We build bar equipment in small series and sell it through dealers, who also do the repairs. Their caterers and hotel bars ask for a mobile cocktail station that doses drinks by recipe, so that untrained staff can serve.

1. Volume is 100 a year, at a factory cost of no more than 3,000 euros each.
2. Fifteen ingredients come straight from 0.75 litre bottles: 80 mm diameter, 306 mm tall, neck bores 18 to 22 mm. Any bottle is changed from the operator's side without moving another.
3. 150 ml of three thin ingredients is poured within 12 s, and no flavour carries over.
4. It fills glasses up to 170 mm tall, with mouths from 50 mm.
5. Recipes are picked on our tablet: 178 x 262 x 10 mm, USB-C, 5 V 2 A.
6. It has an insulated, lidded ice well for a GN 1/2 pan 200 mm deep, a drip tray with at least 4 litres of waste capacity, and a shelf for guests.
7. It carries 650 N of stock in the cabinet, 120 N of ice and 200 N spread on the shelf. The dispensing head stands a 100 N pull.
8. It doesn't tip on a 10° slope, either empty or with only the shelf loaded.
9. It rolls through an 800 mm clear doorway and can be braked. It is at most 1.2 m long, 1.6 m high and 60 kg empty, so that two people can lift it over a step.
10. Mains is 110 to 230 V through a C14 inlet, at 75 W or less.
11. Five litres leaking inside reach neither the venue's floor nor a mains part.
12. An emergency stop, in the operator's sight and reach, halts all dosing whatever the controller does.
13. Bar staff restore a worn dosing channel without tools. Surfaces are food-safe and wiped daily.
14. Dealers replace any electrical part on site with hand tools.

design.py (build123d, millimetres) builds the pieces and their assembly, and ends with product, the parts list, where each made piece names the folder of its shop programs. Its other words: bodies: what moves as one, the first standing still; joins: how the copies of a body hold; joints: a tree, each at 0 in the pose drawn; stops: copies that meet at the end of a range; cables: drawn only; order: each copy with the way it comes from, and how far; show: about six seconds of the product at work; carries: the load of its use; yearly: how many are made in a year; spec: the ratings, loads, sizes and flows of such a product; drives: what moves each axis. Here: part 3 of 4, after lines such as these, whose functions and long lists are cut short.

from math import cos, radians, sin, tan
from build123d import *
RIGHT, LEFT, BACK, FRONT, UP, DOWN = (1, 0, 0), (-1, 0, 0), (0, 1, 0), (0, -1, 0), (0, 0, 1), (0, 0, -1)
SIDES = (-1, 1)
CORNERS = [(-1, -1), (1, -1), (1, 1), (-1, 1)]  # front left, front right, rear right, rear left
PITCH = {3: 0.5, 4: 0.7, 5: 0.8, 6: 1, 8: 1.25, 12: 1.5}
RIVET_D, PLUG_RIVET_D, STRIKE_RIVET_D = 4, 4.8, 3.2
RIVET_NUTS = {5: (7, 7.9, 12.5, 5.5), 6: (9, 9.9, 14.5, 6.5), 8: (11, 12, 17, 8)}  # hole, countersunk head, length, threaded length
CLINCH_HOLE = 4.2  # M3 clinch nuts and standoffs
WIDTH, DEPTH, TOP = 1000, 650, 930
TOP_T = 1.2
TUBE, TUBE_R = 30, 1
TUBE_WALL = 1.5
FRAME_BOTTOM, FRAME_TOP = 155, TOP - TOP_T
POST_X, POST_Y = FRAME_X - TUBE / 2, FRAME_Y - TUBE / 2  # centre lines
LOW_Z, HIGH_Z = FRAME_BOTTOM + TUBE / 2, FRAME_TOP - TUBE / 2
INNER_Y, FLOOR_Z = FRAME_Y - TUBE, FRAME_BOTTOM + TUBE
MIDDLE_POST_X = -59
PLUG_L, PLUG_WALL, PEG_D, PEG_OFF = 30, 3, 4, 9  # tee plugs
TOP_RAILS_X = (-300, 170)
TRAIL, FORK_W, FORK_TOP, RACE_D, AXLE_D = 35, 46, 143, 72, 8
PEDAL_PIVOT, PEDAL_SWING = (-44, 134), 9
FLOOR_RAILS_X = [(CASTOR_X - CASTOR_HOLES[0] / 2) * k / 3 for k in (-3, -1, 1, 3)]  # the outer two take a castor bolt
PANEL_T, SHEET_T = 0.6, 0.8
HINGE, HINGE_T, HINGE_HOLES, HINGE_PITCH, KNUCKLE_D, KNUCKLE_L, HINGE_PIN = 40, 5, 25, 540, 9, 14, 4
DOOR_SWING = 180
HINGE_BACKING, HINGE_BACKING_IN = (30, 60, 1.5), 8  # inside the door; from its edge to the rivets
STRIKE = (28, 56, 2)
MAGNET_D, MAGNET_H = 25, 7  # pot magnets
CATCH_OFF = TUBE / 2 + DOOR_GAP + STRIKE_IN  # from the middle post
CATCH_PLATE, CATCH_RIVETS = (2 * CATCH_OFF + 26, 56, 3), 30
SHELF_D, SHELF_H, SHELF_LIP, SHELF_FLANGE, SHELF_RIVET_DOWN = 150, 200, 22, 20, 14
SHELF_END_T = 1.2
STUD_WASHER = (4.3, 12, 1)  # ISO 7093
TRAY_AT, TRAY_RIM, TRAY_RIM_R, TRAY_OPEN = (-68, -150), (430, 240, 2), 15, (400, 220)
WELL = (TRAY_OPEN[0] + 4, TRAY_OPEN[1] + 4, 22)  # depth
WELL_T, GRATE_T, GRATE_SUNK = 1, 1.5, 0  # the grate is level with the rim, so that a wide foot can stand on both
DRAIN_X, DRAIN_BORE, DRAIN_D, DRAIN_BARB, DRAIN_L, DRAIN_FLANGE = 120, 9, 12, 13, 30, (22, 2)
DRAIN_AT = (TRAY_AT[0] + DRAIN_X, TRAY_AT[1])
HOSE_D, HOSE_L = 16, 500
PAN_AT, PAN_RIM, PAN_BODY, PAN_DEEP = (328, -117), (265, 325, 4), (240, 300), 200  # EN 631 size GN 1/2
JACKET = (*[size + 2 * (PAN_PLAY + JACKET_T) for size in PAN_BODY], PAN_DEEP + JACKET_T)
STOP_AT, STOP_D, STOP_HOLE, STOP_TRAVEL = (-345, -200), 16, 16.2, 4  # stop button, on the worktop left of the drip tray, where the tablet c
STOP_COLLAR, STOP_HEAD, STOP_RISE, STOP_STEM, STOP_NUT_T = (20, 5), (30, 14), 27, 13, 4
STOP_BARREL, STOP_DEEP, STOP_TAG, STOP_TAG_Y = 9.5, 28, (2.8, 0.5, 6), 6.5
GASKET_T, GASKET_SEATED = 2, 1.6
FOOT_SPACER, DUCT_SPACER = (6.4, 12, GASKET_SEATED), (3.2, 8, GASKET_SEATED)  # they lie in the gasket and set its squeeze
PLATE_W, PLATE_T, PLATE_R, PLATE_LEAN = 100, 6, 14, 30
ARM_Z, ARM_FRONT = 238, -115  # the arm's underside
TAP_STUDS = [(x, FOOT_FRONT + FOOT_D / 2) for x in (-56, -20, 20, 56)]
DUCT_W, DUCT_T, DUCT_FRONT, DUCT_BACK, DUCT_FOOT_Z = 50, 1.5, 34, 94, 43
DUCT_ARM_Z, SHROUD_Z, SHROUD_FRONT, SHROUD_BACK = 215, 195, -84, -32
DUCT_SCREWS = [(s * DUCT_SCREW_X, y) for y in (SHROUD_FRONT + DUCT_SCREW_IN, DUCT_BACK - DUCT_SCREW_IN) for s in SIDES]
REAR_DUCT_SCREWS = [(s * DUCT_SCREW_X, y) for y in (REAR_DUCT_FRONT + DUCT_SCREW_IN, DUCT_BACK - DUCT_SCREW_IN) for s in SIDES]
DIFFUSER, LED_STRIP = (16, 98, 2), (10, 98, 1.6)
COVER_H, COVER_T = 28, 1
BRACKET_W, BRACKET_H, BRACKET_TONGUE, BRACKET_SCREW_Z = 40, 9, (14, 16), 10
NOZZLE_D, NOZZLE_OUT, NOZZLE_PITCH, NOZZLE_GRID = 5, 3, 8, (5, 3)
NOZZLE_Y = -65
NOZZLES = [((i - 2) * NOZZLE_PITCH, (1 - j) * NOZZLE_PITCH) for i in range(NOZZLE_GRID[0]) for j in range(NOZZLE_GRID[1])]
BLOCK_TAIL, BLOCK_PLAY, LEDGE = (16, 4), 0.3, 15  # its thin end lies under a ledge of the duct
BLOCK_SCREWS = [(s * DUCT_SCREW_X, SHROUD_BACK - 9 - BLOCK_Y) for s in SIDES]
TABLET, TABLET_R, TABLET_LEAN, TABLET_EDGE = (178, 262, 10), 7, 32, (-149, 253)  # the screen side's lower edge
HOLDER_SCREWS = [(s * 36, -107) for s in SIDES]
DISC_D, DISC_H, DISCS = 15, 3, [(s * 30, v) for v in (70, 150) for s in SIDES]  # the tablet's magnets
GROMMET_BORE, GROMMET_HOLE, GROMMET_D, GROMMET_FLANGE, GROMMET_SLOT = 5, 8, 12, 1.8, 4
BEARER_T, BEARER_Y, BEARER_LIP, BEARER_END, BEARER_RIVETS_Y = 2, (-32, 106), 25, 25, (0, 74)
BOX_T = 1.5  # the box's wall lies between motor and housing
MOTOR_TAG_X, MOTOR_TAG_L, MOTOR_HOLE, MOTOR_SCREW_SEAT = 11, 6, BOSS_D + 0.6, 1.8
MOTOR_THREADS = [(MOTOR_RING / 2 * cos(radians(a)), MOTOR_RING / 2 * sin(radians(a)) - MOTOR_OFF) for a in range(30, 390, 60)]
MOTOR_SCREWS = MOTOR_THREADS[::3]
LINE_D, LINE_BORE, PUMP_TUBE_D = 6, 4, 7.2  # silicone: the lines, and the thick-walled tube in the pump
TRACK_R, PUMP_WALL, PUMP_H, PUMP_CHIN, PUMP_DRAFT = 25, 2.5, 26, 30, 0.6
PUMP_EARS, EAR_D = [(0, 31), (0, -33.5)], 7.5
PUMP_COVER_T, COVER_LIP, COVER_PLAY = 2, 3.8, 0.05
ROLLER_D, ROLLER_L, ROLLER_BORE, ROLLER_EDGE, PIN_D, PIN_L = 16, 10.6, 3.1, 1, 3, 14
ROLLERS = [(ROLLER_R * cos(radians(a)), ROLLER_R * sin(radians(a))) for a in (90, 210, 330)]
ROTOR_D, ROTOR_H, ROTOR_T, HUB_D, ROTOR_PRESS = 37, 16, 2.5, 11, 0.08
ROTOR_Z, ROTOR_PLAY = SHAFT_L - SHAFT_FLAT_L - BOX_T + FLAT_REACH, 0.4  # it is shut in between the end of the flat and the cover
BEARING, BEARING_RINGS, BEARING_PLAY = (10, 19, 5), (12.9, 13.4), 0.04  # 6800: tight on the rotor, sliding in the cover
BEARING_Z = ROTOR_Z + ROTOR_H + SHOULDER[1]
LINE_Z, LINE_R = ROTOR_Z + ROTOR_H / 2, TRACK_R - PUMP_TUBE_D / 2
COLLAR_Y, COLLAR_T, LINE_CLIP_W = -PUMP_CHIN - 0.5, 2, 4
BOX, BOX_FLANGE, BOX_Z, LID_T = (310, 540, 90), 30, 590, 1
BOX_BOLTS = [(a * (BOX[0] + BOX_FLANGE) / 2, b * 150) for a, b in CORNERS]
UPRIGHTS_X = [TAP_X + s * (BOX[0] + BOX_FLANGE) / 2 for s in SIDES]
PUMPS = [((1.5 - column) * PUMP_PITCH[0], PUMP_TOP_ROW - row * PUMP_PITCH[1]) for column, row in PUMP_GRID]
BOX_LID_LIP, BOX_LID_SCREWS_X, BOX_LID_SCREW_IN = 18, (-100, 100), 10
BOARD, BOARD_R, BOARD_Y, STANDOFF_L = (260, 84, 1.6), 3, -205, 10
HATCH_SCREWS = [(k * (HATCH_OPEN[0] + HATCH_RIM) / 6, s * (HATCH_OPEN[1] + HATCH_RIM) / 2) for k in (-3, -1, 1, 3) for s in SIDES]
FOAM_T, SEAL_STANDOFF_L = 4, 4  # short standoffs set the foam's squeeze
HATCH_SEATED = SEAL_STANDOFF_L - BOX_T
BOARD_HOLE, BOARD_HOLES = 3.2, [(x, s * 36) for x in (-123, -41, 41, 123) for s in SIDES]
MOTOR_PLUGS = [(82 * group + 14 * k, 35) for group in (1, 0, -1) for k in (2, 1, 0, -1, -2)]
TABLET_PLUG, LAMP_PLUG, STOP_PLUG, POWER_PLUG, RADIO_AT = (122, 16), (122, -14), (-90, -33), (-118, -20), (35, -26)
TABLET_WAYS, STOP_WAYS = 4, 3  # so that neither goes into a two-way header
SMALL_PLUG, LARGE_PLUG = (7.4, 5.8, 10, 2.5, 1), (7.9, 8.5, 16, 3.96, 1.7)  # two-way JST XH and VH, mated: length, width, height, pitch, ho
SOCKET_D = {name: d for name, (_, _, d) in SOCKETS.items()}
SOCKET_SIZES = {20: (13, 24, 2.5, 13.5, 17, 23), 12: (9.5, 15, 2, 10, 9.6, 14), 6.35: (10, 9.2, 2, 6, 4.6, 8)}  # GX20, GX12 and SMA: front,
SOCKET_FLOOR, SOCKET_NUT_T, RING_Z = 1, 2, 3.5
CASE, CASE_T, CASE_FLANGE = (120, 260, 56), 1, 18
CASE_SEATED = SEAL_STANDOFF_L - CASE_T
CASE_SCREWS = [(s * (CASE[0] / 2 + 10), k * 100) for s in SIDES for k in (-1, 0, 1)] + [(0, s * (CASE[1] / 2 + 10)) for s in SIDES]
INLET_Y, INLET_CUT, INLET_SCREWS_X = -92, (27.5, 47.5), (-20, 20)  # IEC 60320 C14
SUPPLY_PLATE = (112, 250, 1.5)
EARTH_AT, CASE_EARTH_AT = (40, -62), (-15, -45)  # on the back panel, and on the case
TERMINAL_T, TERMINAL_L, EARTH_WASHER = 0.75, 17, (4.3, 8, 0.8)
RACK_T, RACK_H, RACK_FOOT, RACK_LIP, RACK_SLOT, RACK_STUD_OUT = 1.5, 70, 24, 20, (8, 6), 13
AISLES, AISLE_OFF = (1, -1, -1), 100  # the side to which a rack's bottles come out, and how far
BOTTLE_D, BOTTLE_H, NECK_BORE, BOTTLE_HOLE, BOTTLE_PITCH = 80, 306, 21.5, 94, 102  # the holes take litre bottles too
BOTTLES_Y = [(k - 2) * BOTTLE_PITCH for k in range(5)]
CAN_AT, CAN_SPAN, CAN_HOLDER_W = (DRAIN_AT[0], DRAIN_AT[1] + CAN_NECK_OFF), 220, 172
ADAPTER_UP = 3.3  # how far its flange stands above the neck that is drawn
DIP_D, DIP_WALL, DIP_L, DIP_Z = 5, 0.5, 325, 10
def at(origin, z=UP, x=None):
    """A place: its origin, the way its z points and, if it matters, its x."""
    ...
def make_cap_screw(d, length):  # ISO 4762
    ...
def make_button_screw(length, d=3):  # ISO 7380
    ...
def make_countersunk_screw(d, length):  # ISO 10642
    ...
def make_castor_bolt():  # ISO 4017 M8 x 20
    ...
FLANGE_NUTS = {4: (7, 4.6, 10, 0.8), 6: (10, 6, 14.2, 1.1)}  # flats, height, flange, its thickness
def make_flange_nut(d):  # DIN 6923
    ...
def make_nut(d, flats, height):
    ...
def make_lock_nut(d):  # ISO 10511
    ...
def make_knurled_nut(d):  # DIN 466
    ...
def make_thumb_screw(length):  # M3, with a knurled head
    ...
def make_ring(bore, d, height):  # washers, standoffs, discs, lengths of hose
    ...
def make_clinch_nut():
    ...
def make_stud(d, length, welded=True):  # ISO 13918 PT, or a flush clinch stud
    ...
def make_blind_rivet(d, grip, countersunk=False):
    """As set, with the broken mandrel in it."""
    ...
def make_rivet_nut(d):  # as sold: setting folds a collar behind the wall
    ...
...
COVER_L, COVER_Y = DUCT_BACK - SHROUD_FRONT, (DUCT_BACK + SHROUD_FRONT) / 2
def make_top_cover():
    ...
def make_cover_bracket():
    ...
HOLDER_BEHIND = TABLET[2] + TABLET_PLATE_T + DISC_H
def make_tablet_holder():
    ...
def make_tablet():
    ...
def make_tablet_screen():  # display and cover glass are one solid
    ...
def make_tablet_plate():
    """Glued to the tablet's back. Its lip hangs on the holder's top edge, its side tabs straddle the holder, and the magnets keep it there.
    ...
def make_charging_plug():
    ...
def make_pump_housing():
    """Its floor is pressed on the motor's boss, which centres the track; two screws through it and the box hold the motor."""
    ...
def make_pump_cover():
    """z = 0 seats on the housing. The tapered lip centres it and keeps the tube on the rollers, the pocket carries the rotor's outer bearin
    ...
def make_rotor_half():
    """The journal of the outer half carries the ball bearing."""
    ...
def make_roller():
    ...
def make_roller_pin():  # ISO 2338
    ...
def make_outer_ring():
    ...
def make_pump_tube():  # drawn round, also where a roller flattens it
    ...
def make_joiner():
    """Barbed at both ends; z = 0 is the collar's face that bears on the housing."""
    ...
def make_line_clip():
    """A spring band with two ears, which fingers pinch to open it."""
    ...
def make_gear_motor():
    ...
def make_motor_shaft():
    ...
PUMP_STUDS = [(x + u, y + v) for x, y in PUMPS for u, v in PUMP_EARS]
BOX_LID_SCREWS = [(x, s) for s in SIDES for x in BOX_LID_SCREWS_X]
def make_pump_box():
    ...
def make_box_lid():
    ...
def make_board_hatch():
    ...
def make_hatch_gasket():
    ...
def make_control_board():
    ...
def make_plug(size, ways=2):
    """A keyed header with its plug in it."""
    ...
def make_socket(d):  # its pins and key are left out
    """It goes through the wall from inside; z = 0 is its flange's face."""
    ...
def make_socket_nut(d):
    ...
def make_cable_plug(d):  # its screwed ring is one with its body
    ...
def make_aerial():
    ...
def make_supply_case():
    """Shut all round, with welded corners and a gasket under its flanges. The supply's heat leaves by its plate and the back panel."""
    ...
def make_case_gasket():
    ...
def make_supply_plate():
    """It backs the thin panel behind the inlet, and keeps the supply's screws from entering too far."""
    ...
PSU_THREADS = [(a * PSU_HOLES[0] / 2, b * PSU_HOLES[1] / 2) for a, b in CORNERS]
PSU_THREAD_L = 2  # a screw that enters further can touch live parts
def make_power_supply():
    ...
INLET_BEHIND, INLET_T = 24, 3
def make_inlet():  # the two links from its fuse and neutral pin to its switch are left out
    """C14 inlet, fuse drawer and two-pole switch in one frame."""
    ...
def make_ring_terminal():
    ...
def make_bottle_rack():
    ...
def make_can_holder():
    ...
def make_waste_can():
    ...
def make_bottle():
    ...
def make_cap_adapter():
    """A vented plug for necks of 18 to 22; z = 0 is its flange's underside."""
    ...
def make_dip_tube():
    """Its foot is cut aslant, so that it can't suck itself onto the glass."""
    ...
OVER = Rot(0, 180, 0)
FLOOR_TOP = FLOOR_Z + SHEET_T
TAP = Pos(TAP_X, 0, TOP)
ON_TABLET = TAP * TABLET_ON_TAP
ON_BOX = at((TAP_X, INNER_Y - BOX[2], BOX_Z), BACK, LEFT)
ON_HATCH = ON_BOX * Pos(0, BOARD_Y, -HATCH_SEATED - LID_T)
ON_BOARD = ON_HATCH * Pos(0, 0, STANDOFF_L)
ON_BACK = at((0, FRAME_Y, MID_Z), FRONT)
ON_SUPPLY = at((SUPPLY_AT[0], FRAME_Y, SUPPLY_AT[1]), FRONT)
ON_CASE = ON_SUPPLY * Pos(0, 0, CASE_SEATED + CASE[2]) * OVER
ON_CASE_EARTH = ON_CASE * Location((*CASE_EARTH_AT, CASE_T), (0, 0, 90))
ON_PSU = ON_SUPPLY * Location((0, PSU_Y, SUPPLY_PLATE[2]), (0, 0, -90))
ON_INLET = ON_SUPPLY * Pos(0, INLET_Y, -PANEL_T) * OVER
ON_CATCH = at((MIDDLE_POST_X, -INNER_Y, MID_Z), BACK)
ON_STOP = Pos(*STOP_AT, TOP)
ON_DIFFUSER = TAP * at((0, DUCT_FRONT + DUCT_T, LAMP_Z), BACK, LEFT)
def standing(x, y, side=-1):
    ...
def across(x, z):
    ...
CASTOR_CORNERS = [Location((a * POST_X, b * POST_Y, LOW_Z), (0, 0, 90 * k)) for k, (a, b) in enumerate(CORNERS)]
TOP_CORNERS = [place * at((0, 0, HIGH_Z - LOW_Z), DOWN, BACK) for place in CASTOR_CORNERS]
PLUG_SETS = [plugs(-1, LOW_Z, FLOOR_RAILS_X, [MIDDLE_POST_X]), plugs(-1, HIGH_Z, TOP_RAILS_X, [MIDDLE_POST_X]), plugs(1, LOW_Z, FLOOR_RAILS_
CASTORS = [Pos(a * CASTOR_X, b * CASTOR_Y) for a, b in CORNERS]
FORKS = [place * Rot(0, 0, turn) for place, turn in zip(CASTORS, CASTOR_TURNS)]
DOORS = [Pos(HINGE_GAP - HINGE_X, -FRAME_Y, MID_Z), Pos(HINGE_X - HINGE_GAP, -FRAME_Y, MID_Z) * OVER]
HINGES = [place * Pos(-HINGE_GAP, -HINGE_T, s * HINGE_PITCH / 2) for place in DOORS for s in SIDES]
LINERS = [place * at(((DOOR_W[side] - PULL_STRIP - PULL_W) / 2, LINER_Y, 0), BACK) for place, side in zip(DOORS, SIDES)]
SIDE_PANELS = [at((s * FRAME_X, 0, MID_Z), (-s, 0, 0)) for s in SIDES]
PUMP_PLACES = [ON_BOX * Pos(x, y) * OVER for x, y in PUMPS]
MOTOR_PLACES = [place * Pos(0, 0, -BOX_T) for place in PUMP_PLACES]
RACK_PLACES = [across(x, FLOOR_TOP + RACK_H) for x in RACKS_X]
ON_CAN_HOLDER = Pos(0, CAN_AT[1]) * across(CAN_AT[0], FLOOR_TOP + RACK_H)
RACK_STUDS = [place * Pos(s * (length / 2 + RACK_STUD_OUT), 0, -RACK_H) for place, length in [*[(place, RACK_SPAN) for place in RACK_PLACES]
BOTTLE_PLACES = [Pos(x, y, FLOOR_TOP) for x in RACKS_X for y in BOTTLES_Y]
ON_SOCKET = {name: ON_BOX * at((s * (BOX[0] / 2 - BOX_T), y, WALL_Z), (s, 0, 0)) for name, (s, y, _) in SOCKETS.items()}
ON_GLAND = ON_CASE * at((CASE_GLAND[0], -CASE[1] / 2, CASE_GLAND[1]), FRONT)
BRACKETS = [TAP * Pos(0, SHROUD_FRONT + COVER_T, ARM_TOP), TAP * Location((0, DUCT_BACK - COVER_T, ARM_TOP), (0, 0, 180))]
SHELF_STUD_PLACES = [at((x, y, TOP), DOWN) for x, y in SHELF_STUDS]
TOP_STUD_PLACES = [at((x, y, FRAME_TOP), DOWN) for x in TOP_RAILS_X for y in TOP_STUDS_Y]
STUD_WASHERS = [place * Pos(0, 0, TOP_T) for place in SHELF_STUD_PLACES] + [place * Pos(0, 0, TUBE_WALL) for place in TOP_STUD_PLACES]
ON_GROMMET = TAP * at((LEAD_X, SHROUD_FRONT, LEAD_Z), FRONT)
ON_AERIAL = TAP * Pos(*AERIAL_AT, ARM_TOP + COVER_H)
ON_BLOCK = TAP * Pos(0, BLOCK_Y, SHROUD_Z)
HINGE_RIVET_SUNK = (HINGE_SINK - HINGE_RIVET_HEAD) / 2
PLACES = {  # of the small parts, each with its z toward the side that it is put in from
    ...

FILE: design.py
    "Plate rivet": [at((x - s * (TUBE / 2 + BEARER_T), y, HIGH_Z), (-s, 0, 0)) for x, s in zip(TOP_RAILS_X, SIDES) for y in BEARER_RIVETS_Y],
    "Catch rivet": [ON_CATCH * Pos(0, s * CATCH_RIVETS / 2, CATCH_PLATE[2]) for s in SIDES],
    "Weld stud": SHELF_STUD_PLACES + [ON_SUPPLY * Pos(*EARTH_AT)] + TOP_STUD_PLACES + RACK_STUDS,
    "Rack nut": [place * Pos(0, 0, RACK_T) for place in RACK_STUDS],
    "Tap stud": [TAP * at((x, y, GASKET_SEATED + PLATE_T), DOWN) for x, y in TAP_STUDS],
    "Stay stud": [TAP * seat * Pos(0, 0, -DUCT_T - PLATE_T) for seat in STAY_SEATS],
    "Foot spacer": [TAP * Pos(x, y) for x, y in TAP_STUDS],
    "Duct spacer": [TAP * Pos(x, y) for x, y in REAR_DUCT_SCREWS],
    "Large nut": [TAP * at((x, y, -TOP_T - BEARER_T), DOWN) for x, y in TAP_STUDS] + [ON_AERIAL * at((0, 0, -COVER_T), DOWN)],
    "Small nut": [ON_CATCH * Pos(s * CATCH_OFF, 0, CATCH_PLATE[2]) for s in SIDES]
                 + [ON_SUPPLY * Pos(*EARTH_AT, 1 + 2 * TERMINAL_T), ON_CASE_EARTH * Pos(0, 0, EARTH_WASHER[2] + TERMINAL_T)] + [TAP * seat for seat in STAY_SEATS],
    "Stud washer": STUD_WASHERS,
    "Stud nut": [place * Pos(0, 0, STUD_WASHER[2]) for place in STUD_WASHERS],
    "Nozzle": [TAP * Pos(x, NOZZLE_Y + y, SHROUD_Z - NOZZLE_OUT) for x, y in NOZZLES],
    "Cover bracket": BRACKETS,
    "Tablet magnet": [ON_TABLET * Pos(x, y, -HOLDER_BEHIND) for x, y in DISCS],
    "Long screw": [TAP * Pos(x, y, ARM_TOP + DUCT_T) for x, y in DUCT_SCREWS],
    "Holder screw": [TAP * at((x, y, ARM_Z), DOWN) for x, y in HOLDER_SCREWS],
    "Duct nut": [TAP * at((x, y, ARM_Z - DUCT_T), DOWN) for x, y in DUCT_SCREWS] + [TAP * Pos(x, y, GASKET_SEATED + DUCT_T) for x, y in REAR_DUCT_SCREWS]
                + [place * at((0, DUCT_T, BRACKET_SCREW_Z), BACK) for place in BRACKETS] + [ON_BLOCK * Pos(x, y, BLOCK_TAIL[1] + DUCT_T) for x, y in BLOCK_SCREWS],
    "Block screw": [ON_BLOCK * at((x, y, 0), DOWN) for x, y in BLOCK_SCREWS],
    "Duct screw": [TAP * at((x, y, -TOP_T - BEARER_T), DOWN) for x, y in REAR_DUCT_SCREWS],
    "Motor screw": [place * Pos(x, y, MOTOR_SCREW_SEAT) for place in PUMP_PLACES for x, y in MOTOR_SCREWS],
    "Short screw": [ON_BOARD * Pos(x, y, BOARD[2]) for x, y in BOARD_HOLES]
                   + [ON_BOX * at((x, s * BOX[1] / 2, BOX[2] - BOX_LID_SCREW_IN), (0, s, 0)) for x, s in BOX_LID_SCREWS]
                   + [ON_SUPPLY * at((x, y, -PANEL_T), DOWN) for x, y in CASE_SCREWS]
                   + [place * at((0, -COVER_T, BRACKET_SCREW_Z), FRONT) for place in BRACKETS],
    "Hatch screw": [ON_HATCH * at((x, y, 0), DOWN) for x, y in HATCH_SCREWS],
    "Supply screw": [ON_SUPPLY * at((x, y, -PANEL_T), DOWN) for x, y in SUPPLY_HOLES],
    "Pump stud": [ON_BOX * at((x, y, BOX_T), DOWN) for x, y in PUMP_STUDS],
    "Pump nut": [place * Pos(x, y, PUMP_H + PUMP_COVER_T) for place in PUMP_PLACES for x, y in PUMP_EARS],
    "Rotor bearing": [place * Pos(0, 0, BEARING_Z) for place in PUMP_PLACES],
    "Rotor half": [place * half for place in PUMP_PLACES for half in (Pos(0, 0, ROTOR_Z), Pos(0, 0, ROTOR_Z + ROTOR_H) * OVER)],
    "Roller pin": [place * Pos(x, y, LINE_Z - PIN_L / 2) for place in PUMP_PLACES for x, y in ROLLERS],
    "Roller": [place * Pos(x, y, LINE_Z - ROLLER_L / 2) for place in PUMP_PLACES for x, y in ROLLERS],
    "Joiner": [place * at((s * LINE_R, COLLAR_Y, LINE_Z), BACK) for place in PUMP_PLACES for s in SIDES],
    "Line clip": [place * at((LINE_R, COLLAR_Y - COLLAR_T - 1, LINE_Z), FRONT) for place in PUMP_PLACES],
    "Clinch nut": [ON_BOX * at((x, s * (BOX[1] / 2 - BOX_T - LID_T), BOX[2] - BOX_LID_SCREW_IN), (0, -s, 0)) for x, s in BOX_LID_SCREWS],
    "Case standoff": [ON_SUPPLY * at((x, y, SEAL_STANDOFF_L), DOWN) for x, y in CASE_SCREWS],
    "Standoff": [ON_HATCH * Pos(x, y) for x, y in BOARD_HOLES],
    "Hatch standoff": [ON_BOX * at((x, BOARD_Y + y, BOX_T), DOWN) for x, y in HATCH_SCREWS],
    "Small plug": [ON_BOARD * Pos(x, y, BOARD[2]) for x, y in MOTOR_PLUGS + [LAMP_PLUG]],
    "Box rivet nut": [ON_BOX * at((x, y, BOX[2]), DOWN) for x, y in BOX_BOLTS],
    "Box bolt": [ON_BOX * at((x, y, BOX[2] - BOX_T), DOWN) for x, y in BOX_BOLTS],
    "Socket nut": [ON_SOCKET[name] * Pos(0, 0, BOX_T) for name in ("Stop", "Tablet", "Lamp")],
    "Inlet screw": [ON_INLET * Pos(x, 0, INLET_T) for x in INLET_SCREWS_X],
    "Inlet nut": [ON_SUPPLY * Pos(x, y, SUPPLY_PLATE[2]) for x, y in INLET_SCREWS],
    "Earth terminal": [ON_SUPPLY * Location((*EARTH_AT, z), (0, 0, turn)) for z, turn in ((1, -90), (1 + TERMINAL_T, 90))] + [ON_CASE_EARTH * Pos(0, 0, EARTH_WASHER[2])],
}


def copies(piece, places):
    return [place * piece for place in (PLACES[places] if isinstance(places, str) else places)]


if __name__ == "__main__":
    assembly = Compound(children=[
        Pos(0, -POST_Y, LOW_Z) * make_front_sill(),  # Front sill-1
        Pos(0, POST_Y, LOW_Z) * make_rear_sill(),  # Rear sill-1
        Pos(0, -POST_Y, HIGH_Z) * make_front_head_rail(),  # Front head rail-1
        Pos(0, POST_Y, HIGH_Z) * make_rear_head_rail(),  # Rear head rail-1
        *copies(make_side_sill(), [across(s * POST_X, LOW_Z) for s in SIDES]),  # Side sill
        *copies(make_side_head_rail(), [across(s * POST_X, HIGH_Z) for s in SIDES]),  # Side head rail
        *copies(make_front_post(), [standing(s * POST_X, -POST_Y, s) for s in SIDES]),  # Front post
        *copies(make_rear_post(), [standing(s * POST_X, POST_Y) for s in SIDES]),  # Rear post
        standing(MIDDLE_POST_X, -POST_Y) * make_middle_post(),  # Middle post-1
        *copies(make_rear_upright(), [standing(x, POST_Y) for x in UPRIGHTS_X]),  # Rear upright
        *copies(make_floor_rail(), [across(x, LOW_Z) for x in FLOOR_RAILS_X]),  # Floor rail
        *copies(make_top_cross_rail(), [across(x, HIGH_Z) for x in TOP_RAILS_X]),  # Top cross rail

        *copies(make_corner_connector(True), CASTOR_CORNERS),  # Lower corner
        *copies(make_corner_connector(False), TOP_CORNERS),  # Upper corner
        *copies(make_tee_plug(), "Tee plug"),  # Tee plug
        *copies(make_blind_rivet(PLUG_RIVET_D, PLUG_WALL + TUBE_WALL), "Plug rivet"),  # Plug rivet

        *copies(make_castor_plate(), CASTORS[:2]),  # Front castor plate
        *copies(make_castor_fork(True), FORKS[:2]),  # Front castor fork
        *copies(make_castor_wheel(), [place * AXLE for place in FORKS[:2]]),  # Front castor wheel
        *copies(make_castor_tyre(), [place * AXLE for place in FORKS[:2]]),  # Front castor tyre
        *copies(make_castor_pedal(), FORKS[:2]),  # Brake pedal
        *copies(make_castor_plate(), CASTORS[2:]),  # Rear castor plate
        *copies(make_castor_fork(False), FORKS[2:]),  # Rear castor fork
        *copies(make_castor_wheel(), [place * AXLE for place in FORKS[2:]]),  # Rear castor wheel
        *copies(make_castor_tyre(), [place * AXLE for place in FORKS[2:]]),  # Rear castor tyre
        *copies(make_rivet_nut(8), "Castor rivet nut"),  # Castor rivet nut
        *copies(make_castor_bolt(), "Castor bolt"),  # Castor bolt

        *copies(make_side_panel(), SIDE_PANELS),  # Side panel
        ON_BACK * make_back_panel(),  # Back panel-1
        Pos(0, 0, FLOOR_Z) * make_floor_tray(),  # Floor tray-1
        *copies(make_blind_rivet(RIVET_D, PANEL_T + TUBE_WALL), "Panel rivet"),  # Panel rivet
        *copies(make_blind_rivet(RIVET_D, SHEET_T + SHELF_END_T), "Sheet rivet"),  # Sheet rivet
        *copies(make_blind_rivet(RIVET_D, BEARER_T + TUBE_WALL), "Plate rivet"),  # Plate rivet

        DOORS[0] * make_left_door(),  # Left door-1
        DOORS[1] * make_right_door(),  # Right door-1
        LINERS[0] * make_left_liner(),  # Left liner-1
        LINERS[1] * make_right_liner(),  # Right liner-1
        *copies(make_hinge_backing(), "Hinge backing"),  # Hinge backing
        *copies(make_hinge_leaf(-1), HINGES),  # Post leaf
        *copies(make_hinge_leaf(1), HINGES),  # Door leaf
        *copies(make_rivet_nut(5), "Hinge rivet nut"),  # Hinge rivet nut
        *copies(make_countersunk_screw(5, 20), "Hinge screw"),  # Hinge screw
        *copies(make_blind_rivet(PLUG_RIVET_D, HINGE_T - HINGE_RIVET_SUNK + SHEET_T + HINGE_BACKING[2], True), "Hinge rivet"),  # Hinge rivet
        *copies(make_strike(), "Strike"),  # Strike
        *copies(make_blind_rivet(STRIKE_RIVET_D, SHEET_T + STRIKE[2]), "Strike rivet"),  # Strike rivet
        ON_CATCH * make_catch_plate(),  # Catch plate-1
        *copies(make_blind_rivet(RIVET_D, CATCH_PLATE[2] + TUBE_WALL), "Catch rivet"),  # Catch rivet
        *copies(make_pot_magnet(), "Pot magnet"),  # Pot magnet

        Pos(0, 0, TOP) * make_worktop(),  # Worktop-1
        Pos(0, 0, FRAME_TOP) * make_tap_bearer(),  # Tap bearer-1
        Pos(0, DEPTH / 2, TOP) * make_shelf(),  # Shelf-1
        *copies(make_shelf_end(), [at((s * WIDTH / 2, (DEPTH - SHELF_D) / 2, TOP + SHELF_END[1] / 2), (-s, 0, 0), (0, -s, 0)) for s in SIDES]),  # Shelf end
        *copies(make_stud(4, 8), "Weld stud"),  # Weld stud
        *copies(make_ring(*STUD_WASHER), "Stud washer"),  # Stud washer
        *copies(make_lock_nut(4), "Stud nut"),  # Stud nut
        *copies(make_flange_nut(6), "Large nut"),  # Large nut
        *copies(make_flange_nut(4), "Small nut"),  # Small nut
        Pos(*TRAY_AT, TOP) * make_tray_rim(),  # Tray rim-1
        Pos(*TRAY_AT, TOP - WELL[2]) * make_tray_well(),  # Tray well-1
        Pos(*TRAY_AT, TOP + TRAY_RIM[2] - GRATE_SUNK) * make_grate(),  # Grate-1
        Pos(*DRAIN_AT, TOP - WELL[2]) * make_drain(),  # Drain-1
        Pos(*DRAIN_AT, TOP - WELL[2] - 6 - HOSE_L) * make_ring(DRAIN_D, HOSE_D, HOSE_L),  # Drain hose-1
        Pos(*DRAIN_AT, TOP - WELL[2] - 17) * make_hose_clip(),  # Hose clip-1
        Pos(*PAN_AT, TOP) * make_ice_pan(),  # Ice pan-1
        Pos(*PAN_AT, TOP + PAN_RIM[2]) * make_ice_lid(),  # Ice lid-1
        Pos(*PAN_AT, FRAME_TOP - JACKET[2]) * make_pan_jacket(),  # Pan jacket-1
        ON_STOP * make_stop_body(),  # Stop body-1
        ON_STOP * make_stop_head(),  # Stop head-1
        ON_STOP * Pos(0, 0, -TOP_T - STOP_NUT_T) * make_ring(STOP_D, STOP_COLLAR[0], STOP_NUT_T),  # Stop nut-1
        ON_STOP * make_stop_contacts(),  # Stop contacts-1

        TAP * make_tap_plate(),  # Tap plate-1
        TAP * make_tap_gasket(),  # Tap gasket-1
        *copies(make_stud(6, 20, False), "Tap stud"),  # Tap stud
        *copies(make_stud(4, 15, False), "Stay stud"),  # Stay stud
        *copies(make_ring(*FOOT_SPACER), "Foot spacer"),  # Foot spacer
        *copies(make_ring(*DUCT_SPACER), "Duct spacer"),  # Duct spacer
        *copies(make_duct_side(), [TAP * at((s * (DUCT_W - DUCT_T) / 2, 0, 0), RIGHT) for s in SIDES]),  # Duct side
        TAP * make_duct_front(),  # Duct front-1
        TAP * make_shroud_front(),  # Shroud front-1
        TAP * make_duct_back(),  # Duct back-1
        *copies(make_rear_duct_side(), [TAP * at((s * (DUCT_W - DUCT_T) / 2, 0, 0), RIGHT) for s in SIDES]),  # Rear duct side
        TAP * make_rear_duct_back(),  # Rear duct back-1
        *copies(make_clinch_nut(), "Duct nut"),  # Duct nut
        ON_BLOCK * make_nozzle_block(),  # Nozzle block-1
        *copies(make_nozzle(), "Nozzle"),  # Nozzle
        ON_DIFFUSER * make_diffuser(),  # Diffuser-1
        ON_DIFFUSER * Pos(0, 0, DIFFUSER[2]) * make_led_strip(),  # LED strip-1
        TAP * Pos(0, COVER_Y, ARM_TOP + COVER_H) * make_top_cover(),  # Top cover-1
        *copies(make_cover_bracket(), "Cover bracket"),  # Cover bracket
        ON_GROMMET * make_grommet(),  # Grommet-1
        ON_GROMMET * Pos(0, 0, -COVER_T - GROMMET_FLANGE - 2.35) * make_cable_tie(),  # Cable tie-1
        TAP * make_tablet_holder(),  # Tablet holder-1
        *copies(make_ring(0, DISC_D, DISC_H), "Tablet magnet"),  # Tablet magnet
        ON_TABLET * Pos(0, 0, -TABLET[2]) * make_tablet_plate(),  # Tablet plate-1
        ON_TABLET * make_tablet(),  # Tablet-1
        ON_TABLET * make_tablet_screen(),  # Tablet screen-1
        ON_TABLET * make_charging_plug(),  # Charging plug-1
        ON_AERIAL * make_aerial(),  # Aerial-1
        *copies(make_button_screw(12), "Long screw"),  # Long screw
        *copies(make_thumb_screw(10), "Block screw"),  # Block screw
        *copies(make_button_screw(10), "Duct screw"),  # Duct screw
        *copies(make_cap_screw(3, 10), "Holder screw"),  # Holder screw
        *copies(make_button_screw(5), "Short screw"),  # Short screw

        *copies(make_gear_motor(), MOTOR_PLACES),  # Pump motor
        *copies(make_motor_shaft(), MOTOR_PLACES),  # Motor shaft
        *copies(make_pump_housing(), PUMP_PLACES),  # Pump housing
        *copies(make_button_screw(6), "Motor screw"),  # Motor screw
        *copies(make_rotor_half(), "Rotor half"),  # Rotor half
        *copies(make_roller_pin(), "Roller pin"),  # Roller pin
        *copies(make_roller(), "Roller"),  # Roller
        *copies(make_ring(BEARING[0], BEARING_RINGS[0], BEARING[2]), "Rotor bearing"),  # Inner ring
        *copies(make_outer_ring(), "Rotor bearing"),  # Outer ring
        *copies(make_pump_tube(), [place * Pos(0, 0, LINE_Z) for place in PUMP_PLACES]),  # Pump tube
        *copies(make_joiner(), "Joiner"),  # Joiner
        *copies(make_line_clip(), "Line clip"),  # Line clip
        *copies(make_pump_cover(), [place * Pos(0, 0, PUMP_H) for place in PUMP_PLACES]),  # Pump cover
        *copies(make_stud(3, 35, False), "Pump stud"),  # Pump stud
        *copies(make_knurled_nut(3), "Pump nut"),  # Pump nut

        ON_BOX * make_pump_box(),  # Pump box-1
        ON_BOX * Pos(0, 0, BOX[2]) * make_box_lid(),  # Box lid-1
        *copies(make_clinch_nut(), "Clinch nut"),  # Clinch nut
        ON_HATCH * make_board_hatch(),  # Board hatch-1
        ON_BOX * Pos(0, BOARD_Y, -(FOAM_T + HATCH_SEATED) / 2) * make_hatch_gasket(),  # Hatch gasket-1
        *copies(make_ring(3, CLINCH_HOLE, SEAL_STANDOFF_L), "Hatch standoff"),  # Hatch standoff
        *copies(make_button_screw(5), "Hatch screw"),  # Hatch screw
        *copies(make_ring(3, CLINCH_HOLE, STANDOFF_L), "Standoff"),  # Standoff
        ON_BOARD * make_control_board(),  # Control board-1
        *copies(make_plug(SMALL_PLUG), "Small plug"),  # Small plug
        ON_BOARD * Pos(*POWER_PLUG, BOARD[2]) * make_plug(LARGE_PLUG),  # Power plug-1
        ON_BOARD * Pos(*TABLET_PLUG, BOARD[2]) * make_plug(SMALL_PLUG, TABLET_WAYS),  # Tablet plug-1
        ON_BOARD * Pos(*STOP_PLUG, BOARD[2]) * make_plug(SMALL_PLUG, STOP_WAYS),  # Stop plug-1
        ON_SOCKET["Power"] * make_socket(SOCKET_D["Power"]),  # Power socket-1
        ON_SOCKET["Power"] * Pos(0, 0, SOCKET_FLOOR) * make_cable_plug(SOCKET_D["Power"]),  # Power lead plug-1
        ON_SOCKET["Stop"] * make_socket(SOCKET_D["Stop"]),  # Stop socket-1
        ON_SOCKET["Stop"] * Pos(0, 0, SOCKET_FLOOR) * make_cable_plug(SOCKET_D["Stop"]),  # Stop lead plug-1
        ON_SOCKET["Tablet"] * make_socket(SOCKET_D["Tablet"]),  # Tablet socket-1
        ON_SOCKET["Tablet"] * Pos(0, 0, SOCKET_FLOOR) * make_cable_plug(SOCKET_D["Tablet"]),  # Tablet lead plug-1
        ON_SOCKET["Lamp"] * make_socket(SOCKET_D["Lamp"]),  # Lamp socket-1
        ON_SOCKET["Lamp"] * Pos(0, 0, SOCKET_FLOOR) * make_cable_plug(SOCKET_D["Lamp"]),  # Lamp lead plug-1
        ON_SOCKET["Aerial"] * make_socket(SOCKET_D["Aerial"]),  # Aerial socket-1
        ON_SOCKET["Aerial"] * Pos(0, 0, SOCKET_FLOOR) * make_cable_plug(SOCKET_D["Aerial"]),  # Aerial lead plug-1
        ON_SOCKET["Power"] * Pos(0, 0, BOX_T) * make_socket_nut(SOCKET_D["Power"]),  # Power socket nut-1
        ON_SOCKET["Aerial"] * Pos(0, 0, BOX_T) * make_socket_nut(SOCKET_D["Aerial"]),  # Aerial socket nut-1
        *copies(make_socket_nut(SOCKET_D["Lamp"]), "Socket nut"),  # Socket nut
        *copies(make_rivet_nut(6), "Box rivet nut"),  # Box rivet nut
        *copies(make_cap_screw(6, 16), "Box bolt"),  # Box bolt

        ON_CASE * make_supply_case(),  # Supply case-1
        ON_SUPPLY * Pos(0, 0, (CASE_SEATED - FOAM_T) / 2) * make_case_gasket(),  # Case gasket-1
        *copies(make_ring(3, CLINCH_HOLE, SEAL_STANDOFF_L), "Case standoff"),  # Case standoff
        ON_GLAND * make_gland(),  # Cable gland-1
        ON_GLAND * at((0, 0, -CASE_T), DOWN) * make_nut(12, 18, 6),  # Gland nut-1
        ON_SUPPLY * make_supply_plate(),  # Supply plate-1
        ON_PSU * make_power_supply(),  # Power supply-1
        *copies(make_button_screw(4), "Supply screw"),  # Supply screw
        ON_INLET * make_inlet(),  # Mains inlet-1
        *copies(make_countersunk_screw(3, 10), "Inlet screw"),  # Inlet screw
        *copies(make_lock_nut(3), "Inlet nut"),  # Inlet nut
        *copies(make_ring_terminal(), "Earth terminal"),  # Earth terminal
        ON_CASE * Pos(*CASE_EARTH_AT) * make_stud(4, 10, False),  # Earth stud-1
        ON_CASE_EARTH * make_ring(*EARTH_WASHER),  # Earth washer-1

        *copies(make_bottle_rack(), RACK_PLACES),  # Bottle rack
        ON_CAN_HOLDER * make_can_holder(),  # Can holder-1
        *copies(make_knurled_nut(4), "Rack nut"),  # Rack nut
        Location((*CAN_AT, FLOOR_TOP), (0, 0, 90)) * make_waste_can(),  # Waste can-1
        *copies(make_bottle(), BOTTLE_PLACES),  # Bottle
        *copies(make_cap_adapter(), [place * Pos(0, 0, BOTTLE_H + ADAPTER_UP) for place in BOTTLE_PLACES]),  # Cap adapter
        *copies(make_dip_tube(), [place * Pos(0, 0, DIP_Z) for place in BOTTLE_PLACES]),  # Dip tube
    ])


# ================================================================ the product
def xyz(place, point=(0, 0, 0)):
    return [round(v, 3) for v in (place * Pos(*point)).position]


def pointing(place, way=UP):
    return [round(b - a, 3) for a, b in zip((place * Pos()).position, (place * Pos(*way)).position)]


def named(piece, *numbers):
    return [f"{piece}-{n}" for n in numbers or range(1, len(PLACES[piece]) + 1)]


def span(first, last):
    return range(first, last + 1)


def share(n, count):
    """The copies' numbers that belong to the n-th of several alike, when each has count of them."""
    return span((n - 1) * count + 1, n * count)


def made(piece, material, finish, **more):
    return {piece: {"folder": piece.lower().replace(" ", "_"), "material": material, "finish": finish, **more}}


def bought(piece, name, material=None, finish=None, grams=None, **more):
    told = {"material": material, "finish": finish, "grams": grams}
    return {piece: {"bought": name, **{key: value for key, value in told.items() if value}, **more}}


def thread(d, start, end, male=False, spot=(0, 0), pitch=None):
    return {"male": male, "d": d, "pitch": pitch or PITCH[d], "from": [*spot, start], "to": [*spot, end]}


def rivet_nut(piece, d):
    _, _, length, threaded = RIVET_NUTS[d]
    return bought(piece, f"steel rivet nut M{d} with small countersunk head, for a 1.5 wall", "zinc steel", "zinc steel", {5: 1.6, 6: 3.4, 8: 5.3}[d], threads=[thread(d, threaded - length, -length)])


SOCKET_PITCH = {20: 1, 12: 1, 6.35: 0.706}


def connector(name, socket, plug, grams):
    d = SOCKET_D[name]
    front, pitch = SOCKET_SIZES[d][0], SOCKET_PITCH[d]
    return (bought(f"{name} socket", socket, "zinc", "nickel", grams[0], threads=[thread(d, 0, front, True, pitch=pitch)])
            | bought(f"{name} lead plug", plug, "zinc", "nickel", grams[1], threads=[thread(d, RING_Z, front - SOCKET_FLOOR, pitch=pitch)]))


def gx_connector(name, pins):
    d = SOCKET_D[name]
    amps, grams = {20: (10, (19, 41)), 12: (5, (6, 13))}[d]
    return connector(name, f"keyed circular panel socket GX{d}, {pins} pins, {amps} A", f"keyed circular cable plug GX{d} with screwed ring and cord grip, {pins} contacts, {amps} A", grams)


def socket_nut(piece, d, name, grams):
    return bought(piece, name, "brass", "nickel", grams, threads=[thread(d, 0, SOCKET_NUT_T, pitch=SOCKET_PITCH[d])])


def blind_rivet(piece, size, grams, head="dome"):
    return bought(piece, f"stainless blind rivet {size}, {head}", STAINLESS, "stainless steel", grams, set=True)


def castor(end, name):
    return (bought(f"{end} castor plate", name, "zinc steel", "zinc steel", 260) | bought(f"{end} castor fork", name, "zinc steel", "zinc steel", 390)
            | bought(f"{end} castor wheel", name, "PP", "#9aa9b0 plastic", 140) | bought(f"{end} castor tyre", name, "TPE", "#5c6468 rubber", 105))


STAINLESS, BRUSHED, BLACK = "stainless steel 304", "brushed stainless steel", "#1c2226 paint"
BRAKED_CASTOR = "swivel castor with brake, 125 x 32 grey rubber, plate 100 x 100, holes 80 x 80, 100 kg"
DOOR_HINGE = "polyamide hinge 40 x 40, stainless pin"
MOTOR = "gear motor 37 mm, 12 V, 300 rpm, 0.12 N m"
TABLET_UNIT = "touch tablet 10 inch with radio, 5 V 2 A"
STOP_BUTTON = "emergency stop button 16 mm, 30 mm head, twist release, 1 NC, 24 V 3 A, IP65"
PUMP_NUMBERS = span(1, len(PUMPS))

PIECES = {}
for entry in [
    *[made(name.replace("_", " ").capitalize(), "aluminium 6063-T6", "#dfe3e6 anodised aluminium") for name in TUBES],
    *[made(name, STAINLESS, BRUSHED) for name in (
        "Side panel", "Back panel", "Floor tray", "Left door", "Right door", "Left liner", "Right liner", "Hinge backing", "Catch plate", "Worktop", "Shelf", "Shelf end", "Tray rim", "Tray well", "Grate", "Drain",
        "Duct side", "Duct front", "Shroud front", "Duct back", "Rear duct side", "Rear duct back", "Top cover", "Cover bracket")],
    *[made(name, "aluminium 5052-H32", "#dfe3e6 anodised aluminium") for name in ("Bottle rack", "Can holder")],
    *[made(name, "stainless steel 430", "stainless steel") for name in ("Strike", "Tablet plate")],
    *[made(name, "steel DC01", BLACK) for name in ("Board hatch", "Supply case")],
    made("Tablet holder", "mild steel S235", BLACK),
    *[made(name, "aluminium 5052-H32", BLACK) for name in ("Tap plate", "Pump box", "Box lid")],
    *[made(name, "aluminium 5052-H32", "aluminium") for name in ("Tap bearer", "Supply plate")],
    made("Tap gasket", "silicone", "black rubber"),
    *[made(name, "foam", "dark grey foam") for name in ("Pan jacket", "Hatch gasket", "Case gasket")],
    made("Nozzle block", "acetal (POM)", "white plastic"),
    made("Nozzle", "stainless steel 316", "stainless steel"),
    made("Diffuser", "acrylic", "white plastic"),
    made("Pump housing", "acetal (POM)", "white plastic"),
    made("Pump cover", "copolyester", "clear"),
    made("Rotor half", "acetal (POM)", "white plastic"),
    made("Roller", "acetal (POM)", "white plastic"),
    made("Cap adapter", "silicone", "white rubber"),
    made("Dip tube", "HDPE", "white plastic"),
    made("Control board", "FR4", "green"),
    bought("Lower corner", "three-way connector for 30 x 1.5 square tube, with M8 bush", "PA6-GF30", "#23282c plastic", 95, threads=[thread(8, -TUBE / 2, 6)]),
    bought("Upper corner", "three-way connector for 30 x 1.5 square tube", "PA6-GF30", "#23282c plastic", 85),
    bought("Tee plug", "tee plug for 30 x 1.5 square tube", "PA6-GF30", "black plastic", 13),
    castor("Front", BRAKED_CASTOR),
    castor("Rear", "swivel castor, 125 x 32 grey rubber, plate 100 x 100, holes 80 x 80, 100 kg"),
    bought("Brake pedal", BRAKED_CASTOR, "zinc steel", "zinc steel", 65),
    bought("Post leaf", DOOR_HINGE, "PA6-GF30", "#23282c plastic", 9),
    bought("Door leaf", DOOR_HINGE, "PA6-GF30", "#23282c plastic", 6),
    bought("Pot magnet", f"ferrite pot magnet {MAGNET_D} x {MAGNET_H} with M4 stud, 40 N", "zinc steel", "zinc steel", 20, threads=[thread(4, 0, -8, True)]),
    bought("Ice pan", "gastronorm pan GN 1/2, 200 deep, 12 litres", STAINLESS, "polished stainless steel", 1350),
    bought("Ice lid", "gastronorm lid GN 1/2 with sunken handle", STAINLESS, "polished stainless steel", 560),
    bought("Drain hose", "silicone hose 12 x 16, 500 long", "silicone", "white rubber", 51),
    bought("Hose clip", "ear hose clip 16, stainless", STAINLESS, "stainless steel", 3),
    bought("Waste can", "jerrican 5 litres", "HDPE", "white plastic", 220),
    bought("Bottle", "glass bottle 750 ml", "glass", "clear", 585, prop=True),
    bought("LED strip", "LED strip 12 V 1.4 W, six white 5050 lamps with resistors", "FR4", "white plastic", 2),
    bought("Tablet", TABLET_UNIT, "PC-ABS", "#111416 plastic", 440),
    bought("Tablet screen", TABLET_UNIT, "LCD module", "#2c4750 plastic", 70),
    bought("Charging plug", "USB Type-C plug with U-shaped grip, on a charging lead, 5 V 2 A", "ABS", "black plastic", 5),
    bought("Tablet magnet", f"MAGNET {DISC_D}x{DISC_H}"),
    bought("Grommet", "open rubber grommet, bore 5, for an 8 mm hole in a 1 mm panel", "rubber", "black rubber", 0.5, flexible=True),
    bought("Cable tie", "nylon cable tie 2.5 wide, tail cut off", "PA6", "white plastic", 0.2),
    bought("Pump motor", MOTOR, "steel", "zinc steel", 153, threads=[thread(3, 0, -3, spot=spot) for spot in MOTOR_THREADS]),
    bought("Motor shaft", MOTOR, "steel", "steel", 7),
    bought("Roller pin", f"ISO2338 {PIN_D}x{PIN_L}", STAINLESS),
    *[bought(name, "BEARING 6800", "stainless steel 420", "stainless steel") for name in ("Inner ring", "Outer ring")],
    bought("Pump tube", f"food-grade silicone pump tube {LINE_BORE} x {PUMP_TUBE_D}, 122 long", "silicone", "#e6d9b8 rubber", 3.9, tube=PUMP_TUBE_D),
    bought("Line clip", "spring band hose clip 6, stainless", "stainless spring steel 301", "stainless steel", 0.4),
    bought("Joiner", "barbed hose joiner 4 mm", "PP", "white plastic", 0.3),
    bought("Small plug", "JST XH two-way header with keyed plug, 3 A", "PA6", "white plastic", 0.5),
    bought("Power plug", "JST VH two-way header with keyed plug, 10 A", "PA6", "white plastic", 1.5),
    bought("Tablet plug", "JST XH four-way header with keyed plug, 3 A", "PA6", "white plastic", 0.9),
    bought("Stop plug", "JST XH three-way header with keyed plug, 3 A", "PA6", "white plastic", 0.7),
    gx_connector("Power", 2), gx_connector("Stop", STOP_WAYS), gx_connector("Tablet", TABLET_WAYS), gx_connector("Lamp", 2),
    connector("Aerial", "SMA bulkhead socket with U.FL lead", "SMA plug for 1.8 mm coaxial lead", (4, 3)),
    socket_nut("Power socket nut", 20, "panel nut M20 x 1", 2.4), socket_nut("Socket nut", 12, "panel nut M12 x 1", 1), socket_nut("Aerial socket nut", 6.35, "SMA panel nut 1/4-36", 0.4),
    bought("Stop body", STOP_BUTTON, "PA6", "yellow plastic", 4, threads=[thread(STOP_D, -0.5, -STOP_BARREL, True, pitch=1)]),
    bought("Stop head", STOP_BUTTON, "PC", "red plastic", 7),
    bought("Stop contacts", STOP_BUTTON, "PA6", "black plastic", 8),
    bought("Stop nut", "ring nut M16 x 1", "PA6", "black plastic", 0.5, threads=[thread(STOP_D, 0, STOP_NUT_T, pitch=1)]),
    bought("Aerial", "stub aerial 2.4 GHz with M6 stud and coaxial lead", "ABS", "black plastic", 8, threads=[thread(6, 0, -8, True)]),
    bought("Cable gland", "GLAND M12", finish="light grey plastic"),
    bought("Gland nut", "ISO4035 M12x1.5"),
    bought("Power supply", "enclosed power supply 230 V to 12 V 100 W, 8.5 A, 129 x 97 x 30", "aluminium", "aluminium", 340, threads=[thread(3, 0, PSU_THREAD_L, spot=spot) for spot in PSU_THREADS]),
    bought("Mains inlet", "IEC appliance inlet with switch and fuse, C14, 10 A, screwed", "PA6 V0", "black plastic", 30),
    bought("Earth terminal", "earth ring terminal for an M4 stud, 1.5 mm2", "copper", "tin", 0.65),
    bought("Earth washer", "serrated lock washer M4, DIN 6798 A", STAINLESS, "stainless steel", 0.2),
    bought("Duct spacer", "spacer washer 3.2 x 8 x 1.6, stainless", STAINLESS, "stainless steel", 0.5),
    bought("Block screw", "knurled thumb screw M3 x 10, stainless", STAINLESS, "stainless steel", 4.1, threads=[thread(3, 0, -10, True)]),  # without a locking patch, so that fingers can turn it
    bought("Stud washer", "large washer M4, 12 x 1, ISO 7093, stainless", STAINLESS, "stainless steel", 0.8),
    blind_rivet("Plug rivet", "4.8 x 10", 2), blind_rivet("Hinge rivet", "4.8 x 12", 2.2, "countersunk 90 degrees"), blind_rivet("Strike rivet", "3.2 x 6", 0.6),
    *[blind_rivet(name, "4 x 6", 1.1) for name in ("Panel rivet", "Sheet rivet")],
    blind_rivet("Plate rivet", "4 x 8", 1.3), blind_rivet("Catch rivet", "4 x 10", 1.5),
    rivet_nut("Castor rivet nut", 8), rivet_nut("Box rivet nut", 6), rivet_nut("Hinge rivet nut", 5),
    bought("Weld stud", "weld stud M4 x 8, ISO 13918 PT, stainless", STAINLESS, "stainless steel", 0.7, threads=[thread(4, 1, 8, True)]),
    *[bought(name, f"serrated flange nut M{d}, stainless, DIN 6923", STAINLESS, "stainless steel", grams, threads=[thread(d, 0, FLANGE_NUTS[d][1])]) for name, d, grams in (("Large nut", 6, 3.8), ("Small nut", 4, 1.5))],
    bought("Tap stud", "STUD M6x20", finish=BLACK), bought("Stay stud", "STUD M4x15", finish=BLACK), bought("Earth stud", "STUD M4x10"), bought("Clinch nut", "CLINCH M3"), bought("Duct nut", "CLINCH M3", "stainless steel 420", "stainless steel"),
    bought("Standoff", f"STANDOFF M3x{STANDOFF_L}"), *[bought(name, f"STANDOFF M3x{SEAL_STANDOFF_L}") for name in ("Hatch standoff", "Case standoff")],
    # Screws without a lock nut carry a locking patch. The motors and the supply take theirs 3 and 2 deep at most.
    bought("Castor bolt", "ISO4017 M8x20", finish="zinc steel"),
    *[bought(name, size, STAINLESS, "stainless steel") for name, size in (
        ("Hinge screw", "ISO10642 M5x20"), ("Inlet screw", "ISO10642 M3x10"), ("Box bolt", "ISO4762 M6x16"), ("Holder screw", "ISO4762 M3x10"), ("Pump stud", "STUD M3x35"),
        ("Inlet nut", "ISO10511 M3"), ("Pump nut", "DIN466 M3"), ("Rack nut", "DIN466 M4"), ("Foot spacer", "ISO7089 M6"), ("Stud nut", "ISO10511 M4"), ("Long screw", "ISO7380 M3x12"), ("Duct screw", "ISO7380 M3x10"),
        ("Short screw", "ISO7380 M3x5"), ("Hatch screw", "ISO7380 M3x5"), ("Motor screw", "ISO7380 M3x6"), ("Supply screw", "ISO7380 M3x4"))],
]:
    PIECES |= entry

# ---------------------------------------------------------------- what moves
BODIES, JOINTS, STOPS = {"frame": []}, [], []


def moving(name, parts, place, axis, on="frame", kind="hinge", **more):
    BODIES[name] = parts
    JOINTS.append({"name": name, "type": kind, "on": on, "moves": name, "at": xyz(place), "axis": pointing(place, axis), **more})


for n, place in zip(PUMP_NUMBERS, PUMP_PLACES):  # a positive turn pumps from the left port to the right: 1.4 ml a turn, 5.4 ml a second at 230 rpm under load
    moving(f"pump {n}", [f"Motor shaft-{n}", f"Inner ring-{n}", *named("Rotor half", *share(n, 2)), *named("Roller pin", *share(n, 3))], place, DOWN)
    for k in share(n, 3):
        moving(f"roller {k}", [f"Roller-{k}"], PLACES["Roller"][k - 1], DOWN, f"pump {n}")
for n, side in enumerate(("Left", "Right"), 1):
    name, leaf = f"{side.lower()} door", 2 * n
    moving(name, [f"{side} door-1", f"{side} liner-1", f"Strike-{n}", *named("Door leaf", *share(n, 2)), *named("Hinge backing", *share(n, 2)),
                  *named("Hinge rivet", *share(n, 4)), *named("Strike rivet", *share(n, 2))],
           HINGES[leaf - 1], DOWN, range=[0, DOOR_SWING], holds_by=[f"Strike-{n}", f"Pot magnet-{n}"])
    STOPS += [{"joint": name, "at": 0, "between": [f"Strike-{n}", f"Pot magnet-{n}"]}, {"joint": name, "at": DOOR_SWING, "between": [f"Door leaf-{leaf}", f"Post leaf-{leaf}"]}]
CASTOR_COPIES = [(end, n) for end in ("Front", "Rear") for n in (1, 2)]
for k, ((end, n), place) in enumerate(zip(CASTOR_COPIES, FORKS), 1):
    moving(f"swivel {k}", [f"{end} castor fork-{n}"], place * Pos(0, 0, FORK_TOP), UP)
    moving(f"wheel {k}", [f"{end} castor wheel-{n}", f"{end} castor tyre-{n}"], place * AXLE, UP, f"swivel {k}")
    if end == "Front":
        moving(f"brake {k}", [f"Brake pedal-{n}"], place * PEDAL_PIN, DOWN, f"swivel {k}", range=[0, PEDAL_SWING], holds_by=[f"Brake pedal-{n}", f"Front castor fork-{n}"])
moving("stop button", ["Stop head-1"], ON_STOP, DOWN, kind="slide", range=[0, STOP_TRAVEL], holds_by=["Stop head-1", "Stop body-1"])  # the twist that frees it is left out
STOPS.append({"joint": "stop button", "at": STOP_TRAVEL, "between": ["Stop head-1", "Stop body-1"]})
moving("ice lid", ["Ice lid-1"], Pos(*PAN_AT, TOP), UP, kind="slide", range=[0, 80], loose=True)  # it is taken right off

# ---------------------------------------------------------------- what is fast to what
def joined(how, *pairs):
    return [[a, b, how] for a, b in pairs]


def all_to(parts, other):
    return [(part, other) for part in parts]


ON_PLUGS = [*named("Floor rail", 1, 2, 3, 4), "Middle post-1", *named("Top cross rail", 1, 2), "Middle post-1",
            *named("Floor rail", 1, 2, 3, 4), *named("Rear upright", 1, 2), *named("Top cross rail", 1, 2), *named("Rear upright", 1, 2)]
CORNER_ENDS = [("Front", 1), ("Front", 2), ("Rear", 2), ("Rear", 1)]
CASTOR_NUT_TUBES = [{(True, False): f"Side sill-{n}", (False, True): f"{end} sill-1", (False, False): f"Floor rail-{3 * n - 2}"}[a == u, b == v]
                    for (a, b), (end, n) in zip(CORNERS, CORNER_ENDS) for u, v in CORNERS if (u, v) != (a, b)]
JOINS = [
    *joined("press", *zip(named("Tee plug"), ON_PLUGS)),
    *joined("press", *[(f"{level} corner-{k}", tube) for level, rail in (("Lower", "sill"), ("Upper", "head rail")) for k, (end, n) in enumerate(CORNER_ENDS, 1)
                       for tube in (f"{end} {rail}-1", f"Side {rail}-{n}", f"{end} post-{n}")]),
    # rivet nuts are upset behind the tube's wall with a pulling tool
    *joined("crimp", *zip(named("Castor rivet nut"), CASTOR_NUT_TUBES), *zip(named("Box rivet nut"), named("Rear upright", 2, 1, 1, 2)),
            *[(nut, f"Front post-{n}") for n in (1, 2) for nut in named("Hinge rivet nut", *share(n, 4))]),
    # capacitor discharge studs
    *joined("weld", *zip(named("Weld stud"), [*["Shelf-1"] * 4, "Shelf end-1", "Shelf end-2", "Back panel-1", *["Worktop-1"] * 4, *["Floor tray-1"] * len(RACK_STUDS)])),
    # TIG seams, ground flush and passivated
    *joined("weld", ("Tray well-1", "Tray rim-1"), ("Drain-1", "Tray well-1"), *[(f"Duct side-{n}", strip) for n in (1, 2) for strip in ("Shroud front-1", "Duct front-1", "Duct back-1")],
            *all_to(named("Rear duct side", 1, 2), "Rear duct back-1")),
    # the tray's rim and the shelf are bedded in silicone, which seals them
    *joined("glue", *all_to(["Tray rim-1", "Shelf-1", *named("Shelf end", 1, 2)], "Worktop-1")),
    # MS polymer adhesive
    *joined("glue", *all_to(named("Floor rail", 1, 2, 3, 4), "Floor tray-1"), *[(f"{side} liner-1", f"{side} door-1") for side in ("Left", "Right")]),
    *joined("glue", ("Pan jacket-1", "Worktop-1"), ("Diffuser-1", "Duct front-1"), ("LED strip-1", "Diffuser-1"), ("Tablet plate-1", "Tablet-1"),
            *all_to(named("Tablet magnet"), "Tablet holder-1")),
    *joined("magnet", *all_to(named("Tablet magnet"), "Tablet plate-1")),
    *joined("rests", ("Grate-1", "Tray well-1"), ("Ice pan-1", "Worktop-1"), ("Waste can-1", "Floor tray-1"), *all_to(named("Bottle", *PUMP_NUMBERS), "Floor tray-1")),
    # studs, standoffs and nuts are self-clinching; the charging plug is only plugged in
    *joined("press", *all_to(named("Tap stud") + named("Stay stud"), "Tap plate-1"), *all_to(named("Nozzle"), "Nozzle block-1"), ("Drain hose-1", "Drain-1"), ("Charging plug-1", "Tablet-1"),
            *all_to(named("Pump stud") + named("Hatch standoff"), "Pump box-1"), *all_to(named("Standoff"), "Board hatch-1"), ("Earth stud-1", "Supply case-1"),
            *all_to(named("Clinch nut"), "Box lid-1"), *all_to(named("Case standoff"), "Supply case-1"),
            *zip(named("Duct nut"), ["Shroud front-1"] * 2 + ["Duct back-1"] * 2 + ["Rear duct back-1"] * 4 + named("Cover bracket") + ["Duct front-1"] * 2)),
    *joined("clamp", ("Hose clip-1", "Drain hose-1")),
    *joined("snap", ("Grommet-1", "Top cover-1")),
    # only the headers are soldered: the plugs in them pull out
    *joined("solder", *all_to([*named("Small plug"), "Power plug-1", "Tablet plug-1", "Stop plug-1"], "Control board-1")),
]
for n in PUMP_NUMBERS:  # the shaft's flat carries the torque, and halves and pins are shut in however tight they come out of the mould
    halves = named("Rotor half", *share(n, 2))
    JOINS += joined("press", *all_to(halves, f"Motor shaft-{n}"), *[(pin, half) for pin in named("Roller pin", *share(n, 3)) for half in halves],
                    (f"Inner ring-{n}", halves[1]), (f"Pump housing-{n}", f"Pump motor-{n}"), *all_to(named("Joiner", *share(n, 2)), f"Pump tube-{n}"), (f"Dip tube-{n}", f"Cap adapter-{n}"))
    JOINS += joined("rests", (f"Cap adapter-{n}", f"Bottle-{n}"))  # its taper is pushed into the neck by hand, and grips there


# ---------------------------------------------------------------- order of assembly
def put(parts, way=None, travel=60):
    return [{"put": [parts] if isinstance(parts, str) else list(parts), **({"from": list(way), "travel": travel} if way else {})}]


def led(parts, *moves):
    return [{"put": [parts] if isinstance(parts, str) else list(parts), "path": [list(move) for move in moves]}]


def fit(piece, *numbers, travel=40, side=UP):
    """Small parts, each along its own axis; those that come the same way share a step."""
    ways = {}
    for n in numbers or span(1, len(PLACES[piece])):
        ways.setdefault(tuple(pointing(PLACES[piece][n - 1], side)), []).append(f"{piece}-{n}")
    return [step for way, parts in ways.items() for step in put(parts, way, travel)]


def group(name, *steps):
    return [{"group": name, "steps": [step for some in steps for step in some]}]


def nutted(strip, way, *nuts):
    """A strip of the tap gets its clinch nuts before it is fitted."""
    name = f"{strip} with nuts"
    return group(name, put(strip), fit("Duct nut", *nuts, travel=20)) + put(f"@{name}", way)


def rail_steps(rail, plug_set, level, corners):
    first = sum(map(len, PLUG_SETS[:plug_set])) + 1
    numbers = span(first, first + len(PLUG_SETS[plug_set]) - 1)
    return (put(rail) + fit("Tee plug", *numbers) + fit("Plug rivet", *numbers)
            + put(f"{level} corner-{corners[0]}", LEFT) + put(f"{level} corner-{corners[1]}", RIGHT))


def wall_steps(end, plug_set, corners, uprights):
    return group(f"{end} frame", rail_steps(f"{end} sill-1", plug_set, "Lower", corners), put([*named(f"{end} post", 1, 2), *uprights], UP),
                 group(f"{end} head", rail_steps(f"{end} head rail-1", plug_set + 1, "Upper", corners)), put(f"@{end} head", UP))


def pump_steps(n):
    """The tube is drawn flat under the rim's flare, a roller at a time, while the motor is inched round."""
    near, far = named("Rotor half", *share(n, 2))
    return (put([f"Pump motor-{n}", f"Motor shaft-{n}"], BACK, 120) + put(f"Pump housing-{n}", FRONT) + fit("Motor screw", *share(n, 2))
            + group(f"rotor {n}", put(near), fit("Roller pin", *share(n, 3)), fit("Roller", *share(n, 3)), put(far, FRONT), put([f"Inner ring-{n}", f"Outer ring-{n}"], FRONT, 20))
            + put(f"@rotor {n}", FRONT)
            + group(f"tube set {n}", put(f"Pump tube-{n}"), fit("Joiner", *share(n, 2), side=DOWN)) + put(f"@tube set {n}", FRONT) + put(f"Pump cover-{n}", FRONT))


def socket_steps(name, nut):
    out = pointing(ON_SOCKET[name])
    return put(f"{name} socket-1", [-v for v in out], 20) + put(nut, out, 20)


def bottle_steps(n):
    """Each goes in upright along its aisle, past those that stand there already."""
    aisle = AISLES[(n - 1) // len(BOTTLES_Y)] * AISLE_OFF
    return (group(f"stock {n}", put(f"Bottle-{n}"), put(f"Cap adapter-{n}", UP), put(f"Dip tube-{n}", UP, DIP_L))
            + led(f"@stock {n}", (0, 0, RACK_H + 10), (aisle, 0, 0), (0, -DEPTH, 0)))


def door_steps(n, side):
    return group(f"{side} door", put(f"{side} door-1"), *[put([f"Post leaf-{k}", f"Door leaf-{k}"], FRONT) for k in share(n, 2)], fit("Hinge backing", *share(n, 2)),
                 fit("Hinge rivet", *share(n, 4)), put(f"{side} liner-1", BACK), fit("Strike", n), fit("Strike rivet", *share(n, 2))) + put(f"@{side} door", FRONT) + fit("Hinge screw", *share(n, 4))


def castor_steps(end, n):
    return put([f"{end} castor {part}-{n}" for part in ("plate", "fork", "wheel", "tyre")] + [f"Brake pedal-{n}"] * (end == "Front"), DOWN)


def bolt_steps(side):
    """Each castor bolt is brought in beside the fork."""
    bolts = [bolt for bolt, (_, b) in zip(named("Castor bolt"), CORNERS * len(CASTORS)) if b == side]
    return led(bolts, (0, 0, -22), (0, side * 25, 0), (0, 0, -100))
